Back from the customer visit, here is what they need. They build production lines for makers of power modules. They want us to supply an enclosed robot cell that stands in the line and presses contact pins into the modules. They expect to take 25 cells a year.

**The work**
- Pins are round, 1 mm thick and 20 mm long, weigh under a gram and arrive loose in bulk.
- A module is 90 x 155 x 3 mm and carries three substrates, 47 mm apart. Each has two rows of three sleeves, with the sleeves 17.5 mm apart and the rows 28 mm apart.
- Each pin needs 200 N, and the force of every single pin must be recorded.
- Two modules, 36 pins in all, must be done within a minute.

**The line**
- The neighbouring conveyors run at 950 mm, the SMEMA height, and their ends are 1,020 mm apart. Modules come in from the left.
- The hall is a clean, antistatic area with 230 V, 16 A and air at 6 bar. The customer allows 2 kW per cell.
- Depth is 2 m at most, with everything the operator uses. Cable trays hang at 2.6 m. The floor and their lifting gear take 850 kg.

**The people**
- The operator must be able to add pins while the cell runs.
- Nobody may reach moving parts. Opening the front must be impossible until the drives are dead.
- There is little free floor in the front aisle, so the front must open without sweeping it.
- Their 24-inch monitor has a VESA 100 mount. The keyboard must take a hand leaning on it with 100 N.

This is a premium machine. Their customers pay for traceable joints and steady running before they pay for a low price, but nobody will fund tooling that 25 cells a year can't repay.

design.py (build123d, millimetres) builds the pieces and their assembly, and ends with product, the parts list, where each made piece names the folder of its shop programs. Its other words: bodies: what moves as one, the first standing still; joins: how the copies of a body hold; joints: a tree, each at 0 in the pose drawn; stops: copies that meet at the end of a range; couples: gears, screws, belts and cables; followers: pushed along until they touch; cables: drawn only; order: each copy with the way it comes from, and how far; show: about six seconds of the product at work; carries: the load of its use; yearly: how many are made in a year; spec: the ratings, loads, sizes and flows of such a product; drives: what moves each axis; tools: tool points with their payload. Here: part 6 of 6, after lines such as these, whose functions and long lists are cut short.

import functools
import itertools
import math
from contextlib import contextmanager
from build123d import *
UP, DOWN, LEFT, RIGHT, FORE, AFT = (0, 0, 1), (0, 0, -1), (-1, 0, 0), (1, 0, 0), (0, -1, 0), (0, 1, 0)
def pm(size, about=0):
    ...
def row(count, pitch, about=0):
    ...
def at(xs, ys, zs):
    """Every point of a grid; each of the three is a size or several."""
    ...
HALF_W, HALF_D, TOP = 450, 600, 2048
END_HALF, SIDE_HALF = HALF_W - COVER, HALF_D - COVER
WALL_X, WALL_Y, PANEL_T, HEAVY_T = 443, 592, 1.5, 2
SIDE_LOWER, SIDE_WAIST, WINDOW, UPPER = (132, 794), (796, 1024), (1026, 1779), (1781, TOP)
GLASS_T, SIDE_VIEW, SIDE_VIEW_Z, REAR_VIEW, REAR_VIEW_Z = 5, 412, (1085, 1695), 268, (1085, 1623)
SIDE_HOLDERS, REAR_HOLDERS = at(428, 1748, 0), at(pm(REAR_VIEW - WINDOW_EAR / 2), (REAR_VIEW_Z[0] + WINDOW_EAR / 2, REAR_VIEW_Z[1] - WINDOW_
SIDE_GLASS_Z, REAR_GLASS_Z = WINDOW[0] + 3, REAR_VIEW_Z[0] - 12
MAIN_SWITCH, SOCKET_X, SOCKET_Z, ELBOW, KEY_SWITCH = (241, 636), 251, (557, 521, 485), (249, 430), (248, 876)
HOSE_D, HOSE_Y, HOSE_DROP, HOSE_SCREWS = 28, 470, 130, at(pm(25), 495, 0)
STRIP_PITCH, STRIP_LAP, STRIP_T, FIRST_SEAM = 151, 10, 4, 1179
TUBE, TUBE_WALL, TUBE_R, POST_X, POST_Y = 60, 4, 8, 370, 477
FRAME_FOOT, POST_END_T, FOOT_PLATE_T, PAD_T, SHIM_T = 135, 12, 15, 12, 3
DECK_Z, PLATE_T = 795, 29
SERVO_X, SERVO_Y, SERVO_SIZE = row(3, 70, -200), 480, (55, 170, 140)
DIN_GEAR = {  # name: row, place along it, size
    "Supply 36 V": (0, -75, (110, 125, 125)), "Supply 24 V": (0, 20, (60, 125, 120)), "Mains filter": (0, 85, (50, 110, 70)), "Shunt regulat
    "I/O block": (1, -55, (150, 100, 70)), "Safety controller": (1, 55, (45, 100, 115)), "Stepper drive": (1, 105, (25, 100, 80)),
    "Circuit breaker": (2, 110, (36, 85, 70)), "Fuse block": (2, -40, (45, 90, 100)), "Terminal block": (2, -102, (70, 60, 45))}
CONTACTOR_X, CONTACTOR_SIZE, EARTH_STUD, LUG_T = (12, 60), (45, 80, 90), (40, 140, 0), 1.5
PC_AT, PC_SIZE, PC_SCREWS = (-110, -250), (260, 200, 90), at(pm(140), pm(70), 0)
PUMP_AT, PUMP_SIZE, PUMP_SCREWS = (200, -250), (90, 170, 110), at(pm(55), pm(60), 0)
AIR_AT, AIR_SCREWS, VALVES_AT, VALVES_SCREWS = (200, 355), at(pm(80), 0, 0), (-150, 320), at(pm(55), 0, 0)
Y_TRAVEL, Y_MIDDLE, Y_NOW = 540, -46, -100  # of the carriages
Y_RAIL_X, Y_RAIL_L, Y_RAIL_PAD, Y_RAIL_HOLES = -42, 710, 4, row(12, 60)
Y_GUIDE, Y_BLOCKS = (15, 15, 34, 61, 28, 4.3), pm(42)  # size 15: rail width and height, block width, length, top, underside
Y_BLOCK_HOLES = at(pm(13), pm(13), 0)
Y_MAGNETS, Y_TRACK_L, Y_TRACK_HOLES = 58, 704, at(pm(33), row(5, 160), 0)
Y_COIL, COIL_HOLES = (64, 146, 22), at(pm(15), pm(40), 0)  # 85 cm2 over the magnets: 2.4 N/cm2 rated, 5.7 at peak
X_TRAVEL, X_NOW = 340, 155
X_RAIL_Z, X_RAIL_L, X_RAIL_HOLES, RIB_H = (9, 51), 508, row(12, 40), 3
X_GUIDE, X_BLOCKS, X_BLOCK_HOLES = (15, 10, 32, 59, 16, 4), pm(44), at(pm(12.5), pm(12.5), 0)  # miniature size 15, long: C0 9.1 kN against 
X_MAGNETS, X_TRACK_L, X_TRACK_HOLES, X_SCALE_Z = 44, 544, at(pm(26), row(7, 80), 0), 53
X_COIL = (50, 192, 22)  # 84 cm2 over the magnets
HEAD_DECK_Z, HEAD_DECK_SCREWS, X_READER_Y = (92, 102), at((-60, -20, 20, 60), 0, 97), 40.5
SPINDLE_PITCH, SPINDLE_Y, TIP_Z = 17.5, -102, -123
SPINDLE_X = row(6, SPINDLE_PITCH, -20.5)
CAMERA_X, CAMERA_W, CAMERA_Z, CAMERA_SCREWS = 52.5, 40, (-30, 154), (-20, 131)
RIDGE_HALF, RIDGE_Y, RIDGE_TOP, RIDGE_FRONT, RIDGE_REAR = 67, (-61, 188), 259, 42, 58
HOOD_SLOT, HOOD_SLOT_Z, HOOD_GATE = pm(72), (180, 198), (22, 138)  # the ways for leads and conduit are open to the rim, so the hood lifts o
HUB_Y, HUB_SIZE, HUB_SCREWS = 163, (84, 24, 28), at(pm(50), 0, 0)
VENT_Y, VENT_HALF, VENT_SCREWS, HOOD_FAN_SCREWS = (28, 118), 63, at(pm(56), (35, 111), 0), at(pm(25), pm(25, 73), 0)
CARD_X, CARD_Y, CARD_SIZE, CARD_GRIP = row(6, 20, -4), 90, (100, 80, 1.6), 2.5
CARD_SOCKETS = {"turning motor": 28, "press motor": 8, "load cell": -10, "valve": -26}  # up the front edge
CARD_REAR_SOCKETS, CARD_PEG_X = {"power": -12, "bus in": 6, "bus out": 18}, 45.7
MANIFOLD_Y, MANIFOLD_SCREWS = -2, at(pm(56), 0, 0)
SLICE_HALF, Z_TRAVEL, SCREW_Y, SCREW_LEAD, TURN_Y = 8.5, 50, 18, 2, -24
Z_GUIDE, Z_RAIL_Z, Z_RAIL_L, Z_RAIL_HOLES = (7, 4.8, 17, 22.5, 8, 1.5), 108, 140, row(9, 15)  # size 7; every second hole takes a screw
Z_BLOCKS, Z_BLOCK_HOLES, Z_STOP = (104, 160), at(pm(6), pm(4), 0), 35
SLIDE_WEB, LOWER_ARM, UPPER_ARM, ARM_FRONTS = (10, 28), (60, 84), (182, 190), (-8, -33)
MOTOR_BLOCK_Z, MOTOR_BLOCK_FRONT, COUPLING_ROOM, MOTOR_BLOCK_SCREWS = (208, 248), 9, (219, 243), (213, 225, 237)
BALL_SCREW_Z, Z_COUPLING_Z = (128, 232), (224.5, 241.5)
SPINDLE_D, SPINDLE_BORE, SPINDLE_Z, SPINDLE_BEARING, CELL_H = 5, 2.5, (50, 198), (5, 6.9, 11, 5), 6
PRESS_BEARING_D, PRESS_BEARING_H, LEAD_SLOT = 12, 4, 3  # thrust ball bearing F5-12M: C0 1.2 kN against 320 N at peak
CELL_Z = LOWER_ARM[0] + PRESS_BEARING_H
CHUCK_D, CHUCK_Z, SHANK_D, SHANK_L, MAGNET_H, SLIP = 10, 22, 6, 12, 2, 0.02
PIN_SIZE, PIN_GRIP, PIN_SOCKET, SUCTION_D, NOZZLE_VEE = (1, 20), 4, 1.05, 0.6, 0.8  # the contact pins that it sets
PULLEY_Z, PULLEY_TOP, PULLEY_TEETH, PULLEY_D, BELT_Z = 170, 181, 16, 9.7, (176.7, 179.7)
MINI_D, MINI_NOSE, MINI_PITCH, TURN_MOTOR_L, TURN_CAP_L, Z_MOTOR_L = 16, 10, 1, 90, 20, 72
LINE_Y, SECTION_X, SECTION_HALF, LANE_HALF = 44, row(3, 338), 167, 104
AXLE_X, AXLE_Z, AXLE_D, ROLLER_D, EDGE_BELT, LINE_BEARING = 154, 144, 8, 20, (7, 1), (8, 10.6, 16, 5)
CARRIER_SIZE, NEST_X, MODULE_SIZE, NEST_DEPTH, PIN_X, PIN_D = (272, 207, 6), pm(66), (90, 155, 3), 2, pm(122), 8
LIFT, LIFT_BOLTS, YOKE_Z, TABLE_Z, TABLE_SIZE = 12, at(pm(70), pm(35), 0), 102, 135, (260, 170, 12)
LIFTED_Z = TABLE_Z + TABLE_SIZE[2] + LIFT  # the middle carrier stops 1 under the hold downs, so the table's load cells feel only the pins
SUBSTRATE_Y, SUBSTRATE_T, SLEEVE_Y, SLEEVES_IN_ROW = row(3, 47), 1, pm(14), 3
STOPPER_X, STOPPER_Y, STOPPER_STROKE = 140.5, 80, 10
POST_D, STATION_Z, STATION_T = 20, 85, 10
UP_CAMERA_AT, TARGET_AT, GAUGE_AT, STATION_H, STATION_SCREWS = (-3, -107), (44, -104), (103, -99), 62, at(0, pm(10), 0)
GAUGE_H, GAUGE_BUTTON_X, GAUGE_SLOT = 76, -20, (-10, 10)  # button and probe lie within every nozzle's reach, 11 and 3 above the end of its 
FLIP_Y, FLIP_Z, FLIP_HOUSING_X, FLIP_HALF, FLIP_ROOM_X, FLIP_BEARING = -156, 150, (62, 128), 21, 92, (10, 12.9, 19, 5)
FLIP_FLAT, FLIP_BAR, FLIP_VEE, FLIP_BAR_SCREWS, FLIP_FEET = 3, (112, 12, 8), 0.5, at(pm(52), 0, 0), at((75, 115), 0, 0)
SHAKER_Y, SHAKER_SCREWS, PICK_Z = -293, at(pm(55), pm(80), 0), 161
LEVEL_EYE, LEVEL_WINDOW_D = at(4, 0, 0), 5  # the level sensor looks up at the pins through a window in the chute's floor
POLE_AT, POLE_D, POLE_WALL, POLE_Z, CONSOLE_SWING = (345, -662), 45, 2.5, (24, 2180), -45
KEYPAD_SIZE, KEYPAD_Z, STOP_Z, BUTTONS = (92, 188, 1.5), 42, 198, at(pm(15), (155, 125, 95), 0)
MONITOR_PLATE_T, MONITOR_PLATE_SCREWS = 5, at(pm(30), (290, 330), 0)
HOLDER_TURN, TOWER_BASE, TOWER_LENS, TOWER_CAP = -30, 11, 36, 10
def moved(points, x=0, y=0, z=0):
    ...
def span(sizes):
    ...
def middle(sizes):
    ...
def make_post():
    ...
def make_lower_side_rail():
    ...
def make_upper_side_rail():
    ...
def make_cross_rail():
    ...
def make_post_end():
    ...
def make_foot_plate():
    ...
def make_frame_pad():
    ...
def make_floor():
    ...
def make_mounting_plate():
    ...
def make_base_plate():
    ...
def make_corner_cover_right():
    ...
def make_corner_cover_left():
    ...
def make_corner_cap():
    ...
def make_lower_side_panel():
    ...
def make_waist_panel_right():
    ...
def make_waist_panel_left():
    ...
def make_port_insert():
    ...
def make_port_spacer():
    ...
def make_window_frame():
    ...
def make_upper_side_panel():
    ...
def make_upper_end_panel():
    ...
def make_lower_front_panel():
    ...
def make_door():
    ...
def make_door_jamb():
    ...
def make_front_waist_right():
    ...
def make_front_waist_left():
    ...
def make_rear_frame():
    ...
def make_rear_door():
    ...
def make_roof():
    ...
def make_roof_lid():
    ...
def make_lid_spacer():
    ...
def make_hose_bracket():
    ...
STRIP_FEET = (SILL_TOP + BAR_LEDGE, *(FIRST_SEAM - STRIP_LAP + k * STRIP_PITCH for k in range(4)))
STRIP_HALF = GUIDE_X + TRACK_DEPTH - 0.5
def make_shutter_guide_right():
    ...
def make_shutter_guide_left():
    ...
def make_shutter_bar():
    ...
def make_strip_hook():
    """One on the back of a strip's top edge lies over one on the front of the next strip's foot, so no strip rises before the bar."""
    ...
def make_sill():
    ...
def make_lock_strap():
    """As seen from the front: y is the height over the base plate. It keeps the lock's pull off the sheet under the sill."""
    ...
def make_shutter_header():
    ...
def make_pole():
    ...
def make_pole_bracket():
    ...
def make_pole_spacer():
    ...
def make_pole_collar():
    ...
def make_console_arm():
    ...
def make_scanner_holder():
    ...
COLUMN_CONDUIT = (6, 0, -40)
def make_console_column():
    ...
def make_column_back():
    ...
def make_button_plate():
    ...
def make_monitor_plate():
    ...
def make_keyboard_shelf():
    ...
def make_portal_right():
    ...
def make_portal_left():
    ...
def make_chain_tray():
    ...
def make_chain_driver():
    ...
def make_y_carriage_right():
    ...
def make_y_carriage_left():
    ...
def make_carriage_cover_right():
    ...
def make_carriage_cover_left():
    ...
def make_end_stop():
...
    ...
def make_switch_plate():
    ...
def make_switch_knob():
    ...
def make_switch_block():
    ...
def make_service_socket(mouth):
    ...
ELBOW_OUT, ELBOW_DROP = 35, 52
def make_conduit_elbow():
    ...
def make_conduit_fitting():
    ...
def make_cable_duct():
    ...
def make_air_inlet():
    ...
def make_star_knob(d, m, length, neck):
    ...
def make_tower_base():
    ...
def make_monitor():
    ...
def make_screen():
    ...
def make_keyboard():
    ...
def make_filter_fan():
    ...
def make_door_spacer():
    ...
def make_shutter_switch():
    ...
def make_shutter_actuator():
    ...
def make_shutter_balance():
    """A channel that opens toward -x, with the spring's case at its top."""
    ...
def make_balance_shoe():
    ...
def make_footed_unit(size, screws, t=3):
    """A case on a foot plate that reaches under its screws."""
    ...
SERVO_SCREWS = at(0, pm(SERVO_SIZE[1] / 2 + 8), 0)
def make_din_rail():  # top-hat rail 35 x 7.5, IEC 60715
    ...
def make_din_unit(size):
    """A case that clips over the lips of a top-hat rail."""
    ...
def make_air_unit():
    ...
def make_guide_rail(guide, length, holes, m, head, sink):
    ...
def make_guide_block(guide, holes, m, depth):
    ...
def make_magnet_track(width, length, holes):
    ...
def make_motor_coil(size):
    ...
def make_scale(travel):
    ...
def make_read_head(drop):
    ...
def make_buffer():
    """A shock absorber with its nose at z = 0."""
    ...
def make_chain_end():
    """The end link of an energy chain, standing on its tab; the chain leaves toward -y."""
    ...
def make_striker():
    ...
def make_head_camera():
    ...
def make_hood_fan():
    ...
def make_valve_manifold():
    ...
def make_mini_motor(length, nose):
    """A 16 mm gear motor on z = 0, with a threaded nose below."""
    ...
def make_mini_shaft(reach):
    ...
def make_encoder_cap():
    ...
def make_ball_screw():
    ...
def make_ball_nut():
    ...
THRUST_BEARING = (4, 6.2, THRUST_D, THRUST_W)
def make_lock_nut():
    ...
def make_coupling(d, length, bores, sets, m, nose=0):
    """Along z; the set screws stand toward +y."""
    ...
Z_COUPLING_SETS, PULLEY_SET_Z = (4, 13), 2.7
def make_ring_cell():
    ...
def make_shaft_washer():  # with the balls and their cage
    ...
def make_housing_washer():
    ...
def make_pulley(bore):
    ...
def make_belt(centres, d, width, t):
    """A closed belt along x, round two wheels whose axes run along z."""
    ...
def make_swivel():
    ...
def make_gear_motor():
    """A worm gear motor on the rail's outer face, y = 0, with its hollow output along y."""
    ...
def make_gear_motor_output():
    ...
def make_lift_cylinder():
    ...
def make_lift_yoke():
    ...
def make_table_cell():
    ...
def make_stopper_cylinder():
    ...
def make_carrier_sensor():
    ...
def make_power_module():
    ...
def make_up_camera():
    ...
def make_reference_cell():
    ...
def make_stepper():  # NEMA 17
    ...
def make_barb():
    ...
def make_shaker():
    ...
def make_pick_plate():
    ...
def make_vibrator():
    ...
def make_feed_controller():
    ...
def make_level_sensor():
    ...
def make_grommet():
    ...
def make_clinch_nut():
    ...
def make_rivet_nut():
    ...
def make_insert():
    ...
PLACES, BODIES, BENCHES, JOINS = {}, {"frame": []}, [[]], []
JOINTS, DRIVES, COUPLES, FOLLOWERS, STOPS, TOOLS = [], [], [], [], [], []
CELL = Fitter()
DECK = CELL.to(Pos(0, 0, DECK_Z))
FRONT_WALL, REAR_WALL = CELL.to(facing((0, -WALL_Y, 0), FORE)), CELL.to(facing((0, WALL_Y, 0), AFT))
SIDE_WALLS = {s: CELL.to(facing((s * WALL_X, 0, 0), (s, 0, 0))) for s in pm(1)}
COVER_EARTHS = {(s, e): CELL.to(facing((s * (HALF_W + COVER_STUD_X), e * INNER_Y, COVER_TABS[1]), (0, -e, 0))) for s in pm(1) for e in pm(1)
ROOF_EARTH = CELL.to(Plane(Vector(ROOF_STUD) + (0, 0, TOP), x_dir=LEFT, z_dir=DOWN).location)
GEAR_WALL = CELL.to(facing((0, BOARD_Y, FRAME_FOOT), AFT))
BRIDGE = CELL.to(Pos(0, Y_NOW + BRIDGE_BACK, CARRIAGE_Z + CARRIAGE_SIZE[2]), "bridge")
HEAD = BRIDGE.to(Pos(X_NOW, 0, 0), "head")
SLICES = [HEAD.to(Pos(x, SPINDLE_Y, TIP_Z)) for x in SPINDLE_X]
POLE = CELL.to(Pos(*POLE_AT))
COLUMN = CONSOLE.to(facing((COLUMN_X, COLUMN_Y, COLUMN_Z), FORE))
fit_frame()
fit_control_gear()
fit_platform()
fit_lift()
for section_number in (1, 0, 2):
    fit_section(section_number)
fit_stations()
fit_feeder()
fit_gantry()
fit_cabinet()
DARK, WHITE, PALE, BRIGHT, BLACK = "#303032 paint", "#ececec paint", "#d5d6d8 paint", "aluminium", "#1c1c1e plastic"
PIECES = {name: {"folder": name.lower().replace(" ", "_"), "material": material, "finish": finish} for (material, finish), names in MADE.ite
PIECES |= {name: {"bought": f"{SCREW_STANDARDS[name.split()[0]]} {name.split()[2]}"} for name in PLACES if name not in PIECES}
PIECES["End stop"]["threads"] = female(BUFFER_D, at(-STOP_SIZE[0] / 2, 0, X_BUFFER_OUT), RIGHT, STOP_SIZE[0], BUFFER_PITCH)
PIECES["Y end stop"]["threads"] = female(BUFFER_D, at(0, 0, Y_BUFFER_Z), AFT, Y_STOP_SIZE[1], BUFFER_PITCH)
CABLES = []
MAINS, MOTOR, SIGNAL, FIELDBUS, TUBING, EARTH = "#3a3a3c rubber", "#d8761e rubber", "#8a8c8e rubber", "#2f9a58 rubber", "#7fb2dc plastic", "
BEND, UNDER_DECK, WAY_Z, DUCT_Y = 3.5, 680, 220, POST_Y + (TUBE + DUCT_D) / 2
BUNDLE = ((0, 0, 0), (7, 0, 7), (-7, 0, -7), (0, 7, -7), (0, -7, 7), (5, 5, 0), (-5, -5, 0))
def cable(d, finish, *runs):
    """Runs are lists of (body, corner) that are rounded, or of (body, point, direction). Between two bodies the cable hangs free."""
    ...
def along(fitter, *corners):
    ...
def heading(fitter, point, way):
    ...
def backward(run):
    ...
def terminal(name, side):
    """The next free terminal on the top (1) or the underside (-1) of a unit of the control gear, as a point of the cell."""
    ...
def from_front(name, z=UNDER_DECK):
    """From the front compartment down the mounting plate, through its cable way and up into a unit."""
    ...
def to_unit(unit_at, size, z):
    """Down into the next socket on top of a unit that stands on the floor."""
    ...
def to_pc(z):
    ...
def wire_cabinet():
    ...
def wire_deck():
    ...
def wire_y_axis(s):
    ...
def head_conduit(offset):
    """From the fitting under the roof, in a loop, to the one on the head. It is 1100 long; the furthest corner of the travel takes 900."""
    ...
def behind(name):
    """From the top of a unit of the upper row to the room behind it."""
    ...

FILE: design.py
def wire_head():
    cable(HOSE_D, "#c8c9ca plastic", head_conduit(BUNDLE[0]))
    top, rear, level_z = TOP - HEAVY_T - HOSE_DROP, CARD_Y + CARD_SIZE[0] / 2 - 1, HEAD_DECK_Z[1] + CARD_Z
    bus = [x + 3 for x in CARD_X]
    (hx, hy), over_rack, slot = COIL_LEAD_HOLE, 208, middle(HOOD_SLOT_Z)
    through_way = lambda x: along(CELL, (x, 40, 300), (x, 40, WAY_Z + 22), (x, 330, WAY_Z + 22), (x, 330, 640))
    hub = HEAD_DECK_Z[1] + HUB_SIZE[2]
    to_hub = lambda x, y: [(x, y, 160), (x, y, hub - 6)]
    socket_z = {name: level_z + z for name, z in CARD_REAR_SOCKETS.items()}
    x, y, top_z = terminal("Fuse block", 1)
    lines = ((7, MOTOR, behind("Supply 36 V"), to_hub(0, HUB_Y + 6)),
             (4, SIGNAL, along(CELL, (x, y, top_z), (x, y, 470), (x, 310, 470), (x, 310, 640)), to_hub(-10, HUB_Y + 6)),
             (5, MOTOR, behind("X drive"), [(hx - 2, hy + 40, over_rack), (hx - 2, hy + 1, over_rack), (hx - 2, hy + 1, 80), (hx - 24, X_COIL[0] / 2, 80)]),
             (4, SIGNAL, behind("X drive"), [(hx + 2, hy + 40, over_rack + 6), (hx + 3, hy + 2, over_rack + 6), (hx + 3, hy + 2, 78), (40, X_READER_Y, 78), (18, X_READER_Y, 78)]),
             (5, SIGNAL, backward(to_pc(300)) + through_way(-100), [(CAMERA_X - 8, 10, over_rack), (CAMERA_X, -25, slot), (CAMERA_X, SPINDLE_Y, slot), (CAMERA_X, SPINDLE_Y, CAMERA_Z[1])]),
             (6, TUBING, backward(to_unit(PUMP_AT, PUMP_SIZE, 300)) + through_way(100), [(-50, 75, over_rack), (-50, 31, over_rack), (-50, 31, 109), (-50, MANIFOLD_Y + 10, 109)]),
             (4, SIGNAL, backward(to_pc(300)) + through_way(-115), [(bus[0], 160, 190), (bus[0], 160, socket_z["bus in"]), (bus[0], rear, socket_z["bus in"])]))
    for offset, (d, finish, start, end) in zip(BUNDLE, lines):
        corner = along(CELL.to(Pos(*offset)), (270, DUCT_Y, 640), (POST_X, DUCT_Y, 640), (POST_X, DUCT_Y, top), (0, DUCT_Y, top))
        cable(d, finish, start, corner, head_conduit(offset), along(HEAD, *end))
    for a, b in itertools.pairwise(bus):  # CAN, out of one board and into the next
        cable(2.5, SIGNAL, along(HEAD, *at(a, (rear, rear + 14), socket_z["bus out"]), *at(b, (rear + 14, rear), socket_z["bus in"])))
    for x, outlet in zip(bus, row(6, 7)):  # 4 x 0.5 mm2 to each board
        cable(4, MOTOR, heading(HEAD, (outlet, HUB_Y + 8, hub - 4), UP), heading(HEAD, (x, rear, socket_z["power"]), FORE))
    for dx, finish in zip(pm(0.7, 14), (BLACK, "#c0281e plastic")):  # the fan's plug is reached from behind as the hood comes up
        cable(1.2, finish, along(HEAD, (dx + 14, middle(VENT_Y) + 30, RIDGE_TOP - 8), (dx + 14, 116, RIDGE_TOP - 8), (dx + 14, 116, 236), (dx + 26, 60, 222), (dx + 26, 150, 200), *to_hub(dx, HUB_Y + 6)))
    front, gap = CARD_Y - CARD_SIZE[0] / 2, RIDGE_Y[0] - 6
    for k, (x, card, valve) in enumerate(zip(SPINDLE_X, CARD_X, row(6, 15)), 1):
        slide, fixed = SLICES[k - 1].to(body=f"slide {k}"), SLICES[k - 1]
        into_hood = lambda dx, high: along(HEAD, (x + dx, gap, high), (x + dx, gap, slot), (x + dx, -35, slot))
        socket = lambda name: along(HEAD, *at(card + 3, (22, front), level_z + CARD_SOCKETS[name]))
        cap = UPPER_ARM[1] + TURN_MOTOR_L + TURN_CAP_L
        cable(4, "#dcdcdc rubber", along(slide, (0, TURN_Y, cap), (0, TURN_Y, cap + 30)), into_hood(-1, 220), socket("turning motor"))
        cable(4, SIGNAL, heading(fixed, (3, SCREW_Y - 7, MOTOR_BLOCK_Z[1] + Z_MOTOR_L), UP)
              + heading(HEAD, (x + 3, gap - 14, 218), AFT) + heading(HEAD, (x + 3, gap, 204), DOWN) + into_hood(3, 0)[1:], socket("press motor"))
        cell = CELL_Z + CELL_H / 2
        cable(1.5, SIGNAL, along(slide, (0, -PRESS_BEARING_D / 2, cell), (0, ARM_FRONTS[1] - 1.5, cell), (0, ARM_FRONTS[1] - 1.5, cap + 25)), into_hood(-4, 220), along(HEAD, (card + 3, 22, 166)) + socket("load cell"))
        cable(3, TUBING, along(slide, (0, 0, SPINDLE_Z[1] + 10), (0, 0, cap + 25)), into_hood(6.5, 210), along(HEAD, (valve, MANIFOLD_Y, slot), (valve, MANIFOLD_Y, 156)))
        cable(1.5, SIGNAL, heading(HEAD, (valve, MANIFOLD_Y + 15, 122), AFT), heading(HEAD, (card + 3, front, level_z + CARD_SOCKETS["valve"]), AFT))


CONDUIT_WAY = ((271, -625, 290), (346, -622, 233), (410, -670, 220), (479, -780, 286), (521, -820, 431), (531, -830, 695))


def console_conduit(dx=0):
    points = [(ELBOW[0], -WALL_Y - ELBOW_OUT, ELBOW[1] - ELBOW_DROP), *CONDUIT_WAY, COLUMN.point(COLUMN_CONDUIT)]
    ways = [DOWN, *[tuple(((Vector(b) - Vector(a)).normalized() + (Vector(c) - Vector(b)).normalized()).normalized()) for a, b, c in zip(points, points[1:], points[2:])], UP]
    return [mark for point, way in zip(points, ways) for mark in heading(CELL.to(Pos(dx, 0, 0)), point, way)]


def wire_console():
    cable(HOSE_D, "black rubber", console_conduit())
    (x, z), (cx, _, cz), tail = ELBOW, COLUMN_CONDUIT, KEYPAD_SIZE[2] - 30
    tails = sorted(moved(BUTTONS, z=tail), key=lambda p: (-p[0], p[0] * p[1]))
    for a, b in itertools.pairwise(tails):  # from button to button
        cable(4, SIGNAL, along(COLUMN, a, (*a[:2], tail - 16), (*b[:2], tail - 16), b))
    lines = ((-7, from_front("Safety controller", z), [(cx - 5, 40, cz + 5), (0, 90, -64), (0, STOP_Z, -64), (0, STOP_Z, KEYPAD_SIZE[2] - 40)]),
             (0, from_front("I/O block", z), [(cx, 40, cz), (*tails[0][:2], tail - 24), tails[0]]),
             (7, to_pc(z), [(cx + 5, 40, cz - 5), (20, 100, -72), (20, 260, -72), (0, 330, -40), (0, 400, -40), (95, 400, -40), (95, 400, MONITOR_PLATE_T)]))
    for dx, start, end in lines:
        cable(4, SIGNAL, backward(start), along(CELL, (x + dx, -420, z), (x + dx, -WALL_Y - ELBOW_OUT + 4, z)), console_conduit(dx), along(COLUMN, *end))
    under = POLE_Z[0] - 3
    cable(4, SIGNAL, along(POLE, (0, 0, POLE_Z[1] - 25), (0, 0, under - 6), (-5, 40, under)), along(CELL, (325, -530, under), (325, -530, 270), (275, -525, 270)), from_front("I/O block", 271))


wire_cabinet()
wire_deck()
for portal_side in pm(1):
    wire_y_axis(portal_side)
wire_head()
wire_console()


# ---------------------------------------------------------------- the work cycle


def over(x, y, spindles=slice(None)):
    """The gantry's values that put the middle of these spindles over a place."""
    xs = SPINDLE_X[spindles]
    return {"x": x - HEAD.point((middle((xs[0], xs[-1])), 0, 0))[0], "y": y - HEAD.point((0, SPINDLE_Y, 0))[1]}


def each(joint, value, spindles=slice(None)):
    return {joint.format(k + 1): value for k in range(len(SPINDLE_X))[spindles]}


def tips(height, spindles=slice(None)):
    """The strokes that bring these nozzles to a height over the base plate."""
    return each("z{}", round(DECK_Z + height - SLICES[0].point((0, 0, 0))[2], 1), spindles)


RAISED, OVERHANG, THREES = each("z{}", 0), 5, (slice(SLEEVES_IN_ROW), slice(SLEEVES_IN_ROW, None))
PIN_AXIS = FLIP_FLAT + FLIP_BAR[2] - FLIP_VEE + PIN_SIZE[0] / math.sqrt(2)  # from the flipper's axis
PRESSED_Z = LIFTED_Z + CARRIER_SIZE[2] - NEST_DEPTH + MODULE_SIZE[2] + SUBSTRATE_T + PIN_SIZE[1] - PIN_GRIP
SLEEVE_ROWS = [LINE_Y + SUBSTRATE_Y[-1] + y for y in SLEEVE_Y]
IN_VEE, SLEEVE_H = NOZZLE_VEE - PIN_SIZE[0] / math.sqrt(2), 3  # how far a lying pin's axis is inside the nozzle's tip; the stroke under force

SHOW = [
    {"move": over(GAUGE_AT[0] + GAUGE_BUTTON_X, GAUGE_AT[1], slice(1)), "seconds": 0.2},
    {"move": tips(STATION_Z + STATION_T + GAUGE_H, slice(1)), "seconds": 0.3},  # touch off a nozzle on the reference cell
    {"move": RAISED, "seconds": 0.2},
    {"move": over(0, SHAKER_Y - 30), "seconds": 0.4},
    {"move": tips(PICK_Z + PIN_SIZE[0] / 2 - IN_VEE), "seconds": 0.3},  # pick six pins
    {"move": RAISED, "seconds": 0.3},
    {"move": over(0, FLIP_Y + OVERHANG) | each("spindle {}", 90), "seconds": 0.4},
    {"move": tips(FLIP_Z + PIN_AXIS - IN_VEE), "seconds": 0.3},  # lay them on the flipper
    {"move": RAISED, "seconds": 0.3},
    {"move": {"flipper": 90} | over(0, round(FLIP_Y - PIN_AXIS, 1)), "seconds": 0.3},
    {"move": tips(FLIP_Z + OVERHANG + PIN_SIZE[1] / 2 - PIN_GRIP), "seconds": 0.3},  # take them upright
    {"move": RAISED, "seconds": 0.3},
    {"move": over(NEST_X[0], SLEEVE_ROWS[0], THREES[0]) | each("spindle {}", 0) | {"flipper": 0}, "seconds": 0.4},
    {"move": tips(PRESSED_Z + SLEEVE_H, THREES[0]), "seconds": 0.2},
    {"move": tips(PRESSED_Z, THREES[0]), "seconds": 0.3, "steady": True},  # press three into a row of sleeves, at 10 mm/s
    {"move": RAISED, "seconds": 0.2},
    {"move": over(NEST_X[0], SLEEVE_ROWS[1], THREES[1]), "seconds": 0.2},
    {"move": tips(PRESSED_Z + SLEEVE_H, THREES[1]), "seconds": 0.2},
    {"move": tips(PRESSED_Z, THREES[1]), "seconds": 0.3, "steady": True},  # and three into the next
    {"move": RAISED, "seconds": 0.2},
    {"move": {"x": 0, "y": 0, "lift": -LIFT, "stopper": -STOPPER_STROKE}, "seconds": 0.5},  # let the carrier go
    {"move": {"conveyor 1": 720, "conveyor 2": 720, "conveyor 3": 720}, "seconds": 0.6},
]


def copies(name, piece):
    return [place * piece for place in PLACES[name]]


if __name__ == "__main__":
    assembly = Compound(children=[
        *copies("Post", make_post()),  # Post
        *copies("Lower side rail", make_lower_side_rail()),  # Lower side rail
        *copies("Upper side rail", make_upper_side_rail()),  # Upper side rail
        *copies("Cross rail", make_cross_rail()),  # Cross rail
        *copies("Post end", make_post_end()),  # Post end
        *copies("Foot plate", make_foot_plate()),  # Foot plate
        *copies("Frame pad", make_frame_pad()),  # Frame pad
        *copies("Rivet nut M6", make_rivet_nut()),  # Rivet nut M6
        *copies("Cable duct", make_cable_duct()),  # Cable duct
        *copies("Levelling foot", make_levelling_foot()),  # Levelling foot
        *copies("Thin nut M24", make_nut(24, 36, 12)),  # Thin nut M24
        *copies("Floor", make_floor()),  # Floor
        *copies("Clinch nut M4", make_clinch_nut()),  # Clinch nut M4
        *copies("Mains inlet", make_mains_inlet()),  # Mains inlet
        *copies("Panel nut M22", make_nut(22, 27, 5)),  # Panel nut M22
        *copies("Air inlet", make_air_inlet()),  # Air inlet
        *copies("Thin nut M16x1.5", make_nut(16, 24, 8)),  # Thin nut M16x1.5
        *copies("Industrial PC", make_footed_unit(PC_SIZE, PC_SCREWS)),  # Industrial PC
        *copies("Vacuum pump", make_footed_unit(PUMP_SIZE, PUMP_SCREWS)),  # Vacuum pump
        *copies("Mounting plate", make_mounting_plate()),  # Mounting plate
        *copies("Servo drive", make_footed_unit(SERVO_SIZE, SERVO_SCREWS)),  # Servo drive
        *copies("Top-hat rail", make_din_rail()),  # Top-hat rail
        *copies("Earth lug", make_earth_lug()),  # Earth lug
        *copies("Supply 36 V", make_din_unit(DIN_GEAR["Supply 36 V"][2])),  # Supply 36 V
        *copies("Supply 24 V", make_din_unit(DIN_GEAR["Supply 24 V"][2])),  # Supply 24 V
        *copies("Mains filter", make_din_unit(DIN_GEAR["Mains filter"][2])),  # Mains filter
        *copies("Shunt regulator", make_din_unit(DIN_GEAR["Shunt regulator"][2])),  # Shunt regulator
        *copies("I/O block", make_din_unit(DIN_GEAR["I/O block"][2])),  # I/O block
        *copies("Safety controller", make_din_unit(DIN_GEAR["Safety controller"][2])),  # Safety controller
        *copies("Stepper drive", make_din_unit(DIN_GEAR["Stepper drive"][2])),  # Stepper drive
        *copies("Circuit breaker", make_din_unit(DIN_GEAR["Circuit breaker"][2])),  # Circuit breaker
        *copies("Terminal block", make_din_unit(DIN_GEAR["Terminal block"][2])),  # Terminal block
        *copies("Fuse block", make_din_unit(DIN_GEAR["Fuse block"][2])),  # Fuse block
        *copies("Contactor", make_din_unit(CONTACTOR_SIZE)),  # Contactor

        *copies("Air unit", make_air_unit()),  # Air unit
        *copies("Valve terminal", make_footed_unit((90, 70, 55), VALVES_SCREWS)),  # Valve terminal
        *copies("Pad shim", make_ring(13, 38, SHIM_T)),  # Pad shim
        *copies("Base plate", make_base_plate()),  # Base plate
        *copies("Dowel 8x30", make_round(8, 30)),  # Dowel 8x30
        *copies("Portal left", make_portal_left()),  # Portal left
        *copies("Portal right", make_portal_right()),  # Portal right
        *copies("Station post", make_station_post()),  # Station post
        *copies("Changer post", make_changer_post()),  # Changer post
        *copies("Washer M12", make_ring(13, 24, 2.5)),  # Washer M12
        *copies("Lift cylinder", make_lift_cylinder()),  # Lift cylinder
        *copies("Lift yoke", make_lift_yoke()),  # Lift yoke
        *copies("Table load cell", make_table_cell()),  # Table load cell
        *copies("Conveyor stand", make_conveyor_stand()),  # Conveyor stand
        *copies("Carrier sensor", make_carrier_sensor()),  # Carrier sensor
        *copies("Stopper cylinder", make_stopper_cylinder()),  # Stopper cylinder
        *copies("Stopper rod", make_round(8, 50)),  # Stopper rod
        *copies("Force table", make_force_table()),  # Force table
        *copies("Centring pin", make_centring_pin()),  # Centring pin
        *copies("Conveyor rail", make_conveyor_rail()),  # Conveyor rail
        *copies("Conveyor bearing outer ring", make_outer_ring(LINE_BEARING)),  # Conveyor bearing outer ring
        *copies("Conveyor bearing inner ring", make_inner_ring(LINE_BEARING)),  # Conveyor bearing inner ring
        *copies("Drive shaft", make_drive_shaft()),  # Drive shaft
        *copies("Belt roller", make_belt_roller()),  # Belt roller
        *copies("Idler shaft", make_idler_shaft()),  # Idler shaft
        *copies("Edge belt", make_belt(2 * AXLE_X, ROLLER_D, *EDGE_BELT)),  # Edge belt
        *copies("Conveyor motor", make_gear_motor()),  # Conveyor motor
        *copies("Conveyor motor output", make_gear_motor_output()),  # Conveyor motor output
        *copies("Carrier", make_carrier()),  # Carrier
        *copies("Power module", make_power_module()),  # Power module
        *copies("Hold down", make_hold_down()),  # Hold down
        *copies("Station plate", make_station_plate()),  # Station plate
        *copies("Reject cup", make_reject_cup()),  # Reject cup
        *copies("Upward camera", make_up_camera()),  # Upward camera
        *copies("Target block", make_target_block()),  # Target block
        *copies("Target glass", make_round(22, 2)),  # Target glass
        *copies("Reference cell", make_reference_cell()),  # Reference cell
        *copies("Flipper housing", make_flipper_housing()),  # Flipper housing
        *copies("Flipper bearing outer ring", make_outer_ring(FLIP_BEARING)),  # Flipper bearing outer ring
        *copies("Flipper bearing inner ring", make_inner_ring(FLIP_BEARING)),  # Flipper bearing inner ring
        *copies("Flipper shaft", make_flipper_shaft()),  # Flipper shaft
        *copies("Flipper coupling", make_coupling(20, 25, (10, 5), [x - FLIP_ROOM_X for x in FLIP_SET_X], 4, nose=12.5)),  # Flipper coupling
        *copies("Flipper motor", make_stepper()),  # Flipper motor
        *copies("Flipper motor shaft", make_round(5, 41.95)),  # Flipper motor shaft
        *copies("Flipper bar", make_flipper_bar()),  # Flipper bar
        *copies("Flipper cover", make_flipper_cover()),  # Flipper cover
        *copies("Hose barb", make_barb()),  # Hose barb
        *copies("Changer body", make_changer_body()),  # Changer body
        *copies("Keyhole plate", make_keyhole_plate()),  # Keyhole plate
        *copies("Nozzle", make_nozzle()),  # Nozzle
        *copies("Feeder bar", make_feeder_bar()),  # Feeder bar
        *copies("Feeder deck", make_feeder_deck()),  # Feeder deck
        *copies("Flexible feeder", make_shaker()),  # Flexible feeder
        *copies("Pick plate", make_pick_plate()),  # Pick plate
        *copies("Rod block", make_rod_block()),  # Rod block
        *copies("Hopper slide", make_hopper_slide()),  # Hopper slide
        *copies("Guide rod", make_guide_rod()),  # Guide rod
        *copies("Clamp knob", make_star_knob(16, 4, 14, 4)),  # Clamp knob
        *copies("Feed controller", make_feed_controller()),  # Feed controller
        *copies("Level sensor", make_level_sensor()),  # Level sensor
        *copies("Feeder front", make_feeder_front()),  # Feeder front
        *copies("Hopper vibrator", make_vibrator()),  # Hopper vibrator
        *copies("Hopper chute", make_hopper_chute()),  # Hopper chute
        *copies("Sensor window", make_round(LEVEL_WINDOW_D, HEAVY_T)),  # Sensor window
        *copies("Feeder guard", make_feeder_guard()),  # Feeder guard
        *copies("Grommet", make_grommet()),  # Grommet
        *copies("Chute plug", make_chute_plug()),  # Chute plug
        *copies("Bin front", make_bin_front()),  # Bin front
        *copies("Bin wall", make_bin_wall()),  # Bin wall
        *copies("Bin knob", make_star_knob(16, 4, 6, 4)),  # Bin knob
        *copies("Hopper lid", make_hopper_lid()),  # Hopper lid
        *copies("Y rail", make_guide_rail(Y_GUIDE, Y_RAIL_L, Y_RAIL_HOLES, 4, 7.5, 5.3)),  # Y rail
        *copies("Y block", make_guide_block(Y_GUIDE, Y_BLOCK_HOLES, 4, 7)),  # Y block
        *copies("Y magnet track", make_magnet_track(Y_MAGNETS, Y_TRACK_L, Y_TRACK_HOLES)),  # Y magnet track
        *copies("End stop", make_end_stop()),  # End stop
        *copies("Y end stop", make_y_end_stop()),  # Y end stop
        *copies("Buffer", make_buffer()),  # Buffer
        *copies("Thin nut M20x1.5", make_nut(20, 30, 10)),  # Thin nut M20x1.5
        *copies("Striker", make_striker()),  # Striker
        *copies("Dowel 8x20", make_round(8, 20)),  # Dowel 8x20
        *copies("Y scale", make_scale(Y_TRAVEL)),  # Y scale
        *copies("Y carriage left", make_y_carriage_left()),  # Y carriage left
        *copies("Motor coil", make_motor_coil(Y_COIL)),  # Motor coil
        *copies("Y read head", make_read_head(Y_RAIL_PAD + Y_GUIDE[4] - 1.4)),  # Y read head
        *copies("Chain tray", make_chain_tray()),  # Chain tray
        *copies("Chain driver", make_chain_driver()),  # Chain driver
        *copies("Chain end", make_chain_end()),  # Chain end
        *copies("Y carriage right", make_y_carriage_right()),  # Y carriage right
        *copies("Bridge", make_bridge()),  # Bridge
        *copies("X rail", make_guide_rail(X_GUIDE, X_RAIL_L, X_RAIL_HOLES, 3, 6, 4.5)),  # X rail
        *copies("X block", make_guide_block(X_GUIDE, X_BLOCK_HOLES, 3, 5)),  # X block
        *copies("X magnet track", make_magnet_track(X_MAGNETS, X_TRACK_L, X_TRACK_HOLES)),  # X magnet track
        *copies("X scale", make_scale(X_TRAVEL)),  # X scale
        *copies("Carriage cover left", make_carriage_cover_left()),  # Carriage cover left
        *copies("Carriage cover right", make_carriage_cover_right()),  # Carriage cover right
        *copies("Head plate", make_head_plate()),  # Head plate
        *copies("Dowel 3x12", make_round(3, 12)),  # Dowel 3x12
        *copies("Head deck", make_head_deck()),  # Head deck
        *copies("X motor coil", make_motor_coil(X_COIL)),  # X motor coil
        *copies("X read head", make_read_head(HEAD_DECK_Z[0] - X_SCALE_Z + 7)),  # X read head
        *copies("Spine", make_spine()),  # Spine
        *copies("Z rail", make_guide_rail(Z_GUIDE, Z_RAIL_L, Z_RAIL_HOLES, 2, 4.2, 2.3)),  # Z rail
        *copies("Z block", make_guide_block(Z_GUIDE, Z_BLOCK_HOLES, 2, 3)),  # Z block
        *copies("Slide", make_slide()),  # Slide
        *copies("Ball nut", make_ball_nut()),  # Ball nut
        *copies("Motor block", make_motor_block()),  # Motor block
        *copies("Thrust bearing outer ring", make_outer_ring(THRUST_BEARING)),  # Thrust bearing outer ring
        *copies("Thrust bearing inner ring", make_inner_ring(THRUST_BEARING)),  # Thrust bearing inner ring
        *copies("Bearing cap", make_bearing_cap()),  # Bearing cap
        *copies("Lock nut", make_lock_nut()),  # Lock nut
        *copies("Screw coupling", make_coupling(12, span(Z_COUPLING_Z), (4, 3), Z_COUPLING_SETS, 3)),  # Screw coupling
        *copies("Ball screw", make_ball_screw()),  # Ball screw
        *copies("Press motor", make_mini_motor(Z_MOTOR_L, 5)),  # Press motor
        *copies("Press motor shaft", make_mini_shaft(14)),  # Press motor shaft
        *copies("Ring load cell", make_ring_cell()),  # Ring load cell
        *copies("Press bearing shaft washer", make_shaft_washer()),  # Press bearing shaft washer
        *copies("Press bearing housing washer", make_housing_washer()),  # Press bearing housing washer
        *copies("Spindle bearing outer ring", make_outer_ring(SPINDLE_BEARING)),  # Spindle bearing outer ring
        *copies("Spindle bearing inner ring", make_inner_ring(SPINDLE_BEARING)),  # Spindle bearing inner ring
        *copies("Spindle pulley", make_pulley(SPINDLE_D)),  # Spindle pulley
        *copies("Bearing spacer", make_bearing_spacer()),  # Bearing spacer
        *copies("Chuck", make_chuck()),  # Chuck
        *copies("Ring magnet", make_ring(SPINDLE_BORE, SHANK_D - 0.05, MAGNET_H)),  # Ring magnet
        *copies("Spindle", make_spindle()),  # Spindle
        *copies("Spindle collar", make_spindle_collar()),  # Spindle collar
        *copies("Vacuum swivel", make_swivel()),  # Vacuum swivel
        *copies("Turning motor", make_mini_motor(TURN_MOTOR_L, 6)),  # Turning motor
        *copies("Turning motor shaft", make_mini_shaft(UPPER_ARM[1] - PULLEY_Z)),  # Turning motor shaft
        *copies("Turning encoder", make_encoder_cap()),  # Turning encoder
        *copies("Motor pulley", make_pulley(3)),  # Motor pulley
        *copies("Toothed belt", make_belt(-TURN_Y, PULLEY_D, span(BELT_Z), 0.9)),  # Toothed belt
        *copies("Camera bracket", make_camera_bracket()),  # Camera bracket
        *copies("Head camera", make_head_camera()),  # Head camera
        *copies("Head cover", make_head_cover()),  # Head cover
        *copies("Valve manifold", make_valve_manifold()),  # Valve manifold
        *copies("Card rack", make_card_rack()),  # Card rack
        *copies("Slice board", make_slice_board()),  # Slice board
        *copies("Rack post", make_rack_post()),  # Rack post
        *copies("Power hub", make_footed_unit(HUB_SIZE, HUB_SCREWS)),  # Power hub
        *copies("Conduit anchor", make_conduit_anchor()),  # Conduit anchor
        *copies("Hood ridge", make_hood_ridge()),  # Hood ridge
        *copies("Hood wing left", make_hood_wing_left()),  # Hood wing left
        *copies("Insert M4x8", make_insert()),  # Insert M4x8
        *copies("Hood wing right", make_hood_wing_right()),  # Hood wing right
        *copies("Vent grille", make_vent_grille()),  # Vent grille
        *copies("Hood fan", make_hood_fan()),  # Hood fan
        *copies("Corner cover left", make_corner_cover_left()),  # Corner cover left
        *copies("Corner cover right", make_corner_cover_right()),  # Corner cover right
        *copies("Lower front panel", make_lower_front_panel()),  # Lower front panel
        *copies("Door jamb", make_door_jamb()),  # Door jamb
        *copies("Peg", make_round(4, 8)),  # Peg
        *copies("Earth stud", make_round(4, 8)),  # Earth stud
        *copies("Nut M4", make_nut(4, 7, 3.2)),  # Nut M4
        *copies("Main switch plate", make_switch_plate()),  # Main switch plate
        *copies("Main switch knob", make_switch_knob()),  # Main switch knob
        *copies("Main switch block", make_switch_block()),  # Main switch block
        *copies("Network socket", make_service_socket((16, 15))),  # Network socket
        *copies("USB socket", make_service_socket((6, 14))),  # USB socket
        *copies("Conduit elbow", make_conduit_elbow()),  # Conduit elbow
        *copies("Panel nut M32", make_nut(32, 38, 6)),  # Panel nut M32
        *copies("Door", make_door()),  # Door
        *copies("Latch", make_latch()),  # Latch
        *copies("Latch insert", make_latch_insert()),  # Latch insert
        *copies("Latch cam", make_latch_cam()),  # Latch cam
        *copies("Front waist left", make_front_waist_left()),  # Front waist left
        *copies("Front waist right", make_front_waist_right()),  # Front waist right
        *copies("Key switch", make_key_switch()),  # Key switch
        *copies("Thin nut M16x1", make_nut(16, 24, 8)),  # Thin nut M16x1
        *copies("Shutter guide left", make_shutter_guide_left()),  # Shutter guide left
        *copies("Shutter guide right", make_shutter_guide_right()),  # Shutter guide right
        *copies("Sill", make_sill()),  # Sill
        *copies("Shutter switch", make_shutter_switch()),  # Shutter switch
        *copies("Lock strap", make_lock_strap()),  # Lock strap
        *copies("Shutter header", make_shutter_header()),  # Shutter header
        *copies("Shutter bar", make_shutter_bar()),  # Shutter bar
        *copies("Shutter actuator", make_shutter_actuator()),  # Shutter actuator
        *copies("Shutter balance", make_shutter_balance()),  # Shutter balance
        *copies("Balance shoe", make_balance_shoe()),  # Balance shoe
        *copies("Strip hook", make_strip_hook()),  # Strip hook
        *copies("Lowest strip", make_pane(2 * STRIP_HALF, FIRST_SEAM - STRIP_FEET[0], STRIP_T)),  # Lowest strip
        *copies("Shutter strip", make_pane(2 * STRIP_HALF, STRIP_PITCH + STRIP_LAP, STRIP_T)),  # Shutter strip
        *copies("Lower side panel", make_lower_side_panel()),  # Lower side panel
        *copies("Waist panel left", make_waist_panel_left()),  # Waist panel left
        *copies("Port spacer", make_port_spacer()),  # Port spacer
        *copies("Port insert", make_port_insert()),  # Port insert
        *copies("Window frame", make_window_frame()),  # Window frame
        *copies("Side window", make_pane(2 * SIDE_HALF - 6, span(WINDOW) - 6, GLASS_T, moved(SIDE_HOLDERS, y=-SIDE_GLASS_Z))),  # Side window
        *copies("Glass stud", make_round(4, 12)),  # Glass stud
        *copies("Glass holder", make_glass_holder()),  # Glass holder
        *copies("Upper side panel", make_upper_side_panel()),  # Upper side panel
        *copies("Waist panel right", make_waist_panel_right()),  # Waist panel right
        *copies("Rear frame", make_rear_frame()),  # Rear frame
        *copies("Rear window", make_pane(2 * REAR_VIEW + 24, span(REAR_VIEW_Z) + 24, GLASS_T, moved(REAR_HOLDERS, y=-REAR_GLASS_Z))),  # Rear window
        *copies("Door spacer", make_door_spacer()),  # Door spacer
        *copies("Rear door", make_rear_door()),  # Rear door
        *copies("Filter fan", make_filter_fan()),  # Filter fan
        *copies("Upper end panel", make_upper_end_panel()),  # Upper end panel
        *copies("Roof", make_roof()),  # Roof
        *copies("Hose bracket", make_hose_bracket()),  # Hose bracket
        *copies("Lid spacer", make_lid_spacer()),  # Lid spacer
        *copies("Roof lid", make_roof_lid()),  # Roof lid
        *copies("Corner cap", make_corner_cap()),  # Corner cap
        *copies("Pole spacer", make_pole_spacer()),  # Pole spacer
        *copies("Pole bracket", make_pole_bracket()),  # Pole bracket
        *copies("Pole", make_pole()),  # Pole
        *copies("Pole collar", make_pole_collar()),  # Pole collar
        *copies("Scanner holder", make_scanner_holder()),  # Scanner holder
        *copies("Star knob", make_star_knob(34, 8, 14, 12)),  # Star knob
        *copies("Console arm", make_console_arm()),  # Console arm
        *copies("Tower base", make_tower_base()),  # Tower base
        *copies("Green lens", make_round(POLE_D, TOWER_LENS)),  # Green lens
        *copies("Yellow lens", make_round(POLE_D, TOWER_LENS)),  # Yellow lens
        *copies("Red lens", make_round(POLE_D, TOWER_LENS)),  # Red lens
        *copies("Tower cap", make_round(POLE_D, TOWER_CAP)),  # Tower cap
        *copies("Console column", make_console_column()),  # Console column
        *copies("Conduit fitting", make_conduit_fitting()),  # Conduit fitting
        *copies("Button plate", make_button_plate()),  # Button plate
        *copies("Stop collar", make_stop_collar()),  # Stop collar
        *copies("Stop mushroom", make_stop_mushroom()),  # Stop mushroom
        *copies("White button", make_push_button()),  # White button
        *copies("Blue button", make_push_button()),  # Blue button
        *copies("Green button", make_push_button()),  # Green button
        *copies("Black button", make_push_button()),  # Black button
        *copies("Red button", make_push_button()),  # Red button
        *copies("Monitor plate", make_monitor_plate()),  # Monitor plate
        *copies("Monitor", make_monitor()),  # Monitor
        *copies("Screen", make_screen()),  # Screen
        *copies("Keyboard shelf", make_keyboard_shelf()),  # Keyboard shelf
        *copies("Keyboard", make_keyboard()),  # Keyboard
        *copies("Column back", make_column_back()),  # Column back
        *copies("Button screw M3x6", make_screw("ISO7380", 3, 6)),  # Button screw M3x6
        *copies("Button screw M3x8", make_screw("ISO7380", 3, 8)),  # Button screw M3x8
        *copies("Button screw M3x10", make_screw("ISO7380", 3, 10)),  # Button screw M3x10
        *copies("Button screw M3x16", make_screw("ISO7380", 3, 16)),  # Button screw M3x16
        *copies("Button screw M4x6", make_screw("ISO7380", 4, 6)),  # Button screw M4x6
        *copies("Button screw M4x8", make_screw("ISO7380", 4, 8)),  # Button screw M4x8
        *copies("Button screw M4x10", make_screw("ISO7380", 4, 10)),  # Button screw M4x10
        *copies("Button screw M4x12", make_screw("ISO7380", 4, 12)),  # Button screw M4x12
        *copies("Button screw M4x16", make_screw("ISO7380", 4, 16)),  # Button screw M4x16
        *copies("Button screw M4x20", make_screw("ISO7380", 4, 20)),  # Button screw M4x20
        *copies("Button screw M4x30", make_screw("ISO7380", 4, 30)),  # Button screw M4x30
        *copies("Button screw M5x10", make_screw("ISO7380", 5, 10)),  # Button screw M5x10
        *copies("Button screw M6x10", make_screw("ISO7380", 6, 10)),  # Button screw M6x10
        *copies("Button screw M6x12", make_screw("ISO7380", 6, 12)),  # Button screw M6x12
        *copies("Cap screw M2x6", make_screw("ISO4762", 2, 6)),  # Cap screw M2x6
        *copies("Cap screw M2x20", make_screw("ISO4762", 2, 20)),  # Cap screw M2x20
        *copies("Cap screw M3x5", make_screw("ISO4762", 3, 5)),  # Cap screw M3x5
        *copies("Cap screw M3x8", make_screw("ISO4762", 3, 8)),  # Cap screw M3x8
        *copies("Cap screw M3x12", make_screw("ISO4762", 3, 12)),  # Cap screw M3x12
        *copies("Cap screw M3x16", make_screw("ISO4762", 3, 16)),  # Cap screw M3x16
        *copies("Cap screw M3x65", make_screw("ISO4762", 3, 65)),  # Cap screw M3x65
        *copies("Cap screw M4x10", make_screw("ISO4762", 4, 10)),  # Cap screw M4x10
        *copies("Cap screw M4x12", make_screw("ISO4762", 4, 12)),  # Cap screw M4x12
        *copies("Cap screw M4x16", make_screw("ISO4762", 4, 16)),  # Cap screw M4x16
        *copies("Cap screw M4x20", make_screw("ISO4762", 4, 20)),  # Cap screw M4x20
        *copies("Cap screw M4x25", make_screw("ISO4762", 4, 25)),  # Cap screw M4x25
        *copies("Cap screw M4x30", make_screw("ISO4762", 4, 30)),  # Cap screw M4x30
        *copies("Cap screw M4x40", make_screw("ISO4762", 4, 40)),  # Cap screw M4x40
        *copies("Cap screw M4x50", make_screw("ISO4762", 4, 50)),  # Cap screw M4x50
        *copies("Cap screw M4x100", make_screw("ISO4762", 4, 100)),  # Cap screw M4x100
        *copies("Cap screw M5x12", make_screw("ISO4762", 5, 12)),  # Cap screw M5x12
        *copies("Cap screw M5x16", make_screw("ISO4762", 5, 16)),  # Cap screw M5x16
        *copies("Cap screw M5x20", make_screw("ISO4762", 5, 20)),  # Cap screw M5x20
        *copies("Cap screw M5x35", make_screw("ISO4762", 5, 35)),  # Cap screw M5x35
        *copies("Cap screw M5x70", make_screw("ISO4762", 5, 70)),  # Cap screw M5x70
        *copies("Cap screw M6x16", make_screw("ISO4762", 6, 16)),  # Cap screw M6x16
        *copies("Cap screw M6x20", make_screw("ISO4762", 6, 20)),  # Cap screw M6x20
        *copies("Cap screw M6x25", make_screw("ISO4762", 6, 25)),  # Cap screw M6x25
        *copies("Cap screw M6x40", make_screw("ISO4762", 6, 40)),  # Cap screw M6x40
        *copies("Cap screw M6x50", make_screw("ISO4762", 6, 50)),  # Cap screw M6x50
        *copies("Cap screw M8x16", make_screw("ISO4762", 8, 16)),  # Cap screw M8x16
        *copies("Cap screw M10x50", make_screw("ISO4762", 10, 50)),  # Cap screw M10x50
        *copies("Cap screw M12x45", make_screw("ISO4762", 12, 45)),  # Cap screw M12x45
        *copies("Flat screw M3x8", make_screw("ISO10642", 3, 8)),  # Flat screw M3x8
        *copies("Flat screw M4x16", make_screw("ISO10642", 4, 16)),  # Flat screw M4x16
        *copies("Hex screw M12x16", make_screw("ISO4017", 12, 16)),  # Hex screw M12x16
        *copies("Hex screw M12x40", make_screw("ISO4017", 12, 40)),  # Hex screw M12x40
        *copies("Hex screw M12x120", make_screw("ISO4017", 12, 120)),  # Hex screw M12x120
        *copies("Set screw M2x3", make_screw("ISO4026", 2, 3)),  # Set screw M2x3
        *copies("Set screw M2.5x3", make_screw("ISO4026", 2.5, 3)),  # Set screw M2.5x3
        *copies("Set screw M3x3", make_screw("ISO4026", 3, 3)),  # Set screw M3x3
        *copies("Set screw M3x4", make_screw("ISO4026", 3, 4)),  # Set screw M3x4
        *copies("Set screw M4x4", make_screw("ISO4026", 4, 4)),  # Set screw M4x4
        *copies("Set screw M4x5", make_screw("ISO4026", 4, 5)),  # Set screw M4x5
        *copies("Set screw M4x8", make_screw("ISO4026", 4, 8)),  # Set screw M4x8
        *copies("Set screw M8x10", make_screw("ISO4026", 8, 10)),  # Set screw M8x10
        *copies("Tapping screw 2.9x9.5", make_screw("TAPPING", 2.9, 9.5)),  # Tapping screw 2.9x9.5
    ])

product = {
    "name": "Enclosed pin attaching robot cell",
    "yearly": 25,
    "pieces": PIECES,
    "bodies": BODIES,
    "joins": JOINS,
    "joints": JOINTS,
    "stops": STOPS,
    "couples": COUPLES,
    "followers": FOLLOWERS,
    "drives": DRIVES,
    "tools": TOOLS,
    "cables": CABLES,
    "order": BENCHES[0],
    "show": SHOW,
    "carries": [{"on": ["Force table-1"], "newtons": 1200}],  # six pins at 200 N each
    "spec": {
        "grams": 730000,
        "volts": 230,
        "watts": 2000,
        "mates": [["Monitor plate-1", "VESA 100"]],
        "flows": [{"of": "air", "bar": 0.8, "in": SLICES[0].point((0, 0, 1)), "out": SLICES[0].point((0, 0, SPINDLE_Z[1] + 8)), "bore": 0.5}],  # the suction that holds a pin
        "loads": [{"on": TOOLS[0]["on"], "newtons": 200, "way": [0, 0, 1]}, {"on": "Keyboard-1", "newtons": 100, "way": [0, 0, -1]}],
    },
}
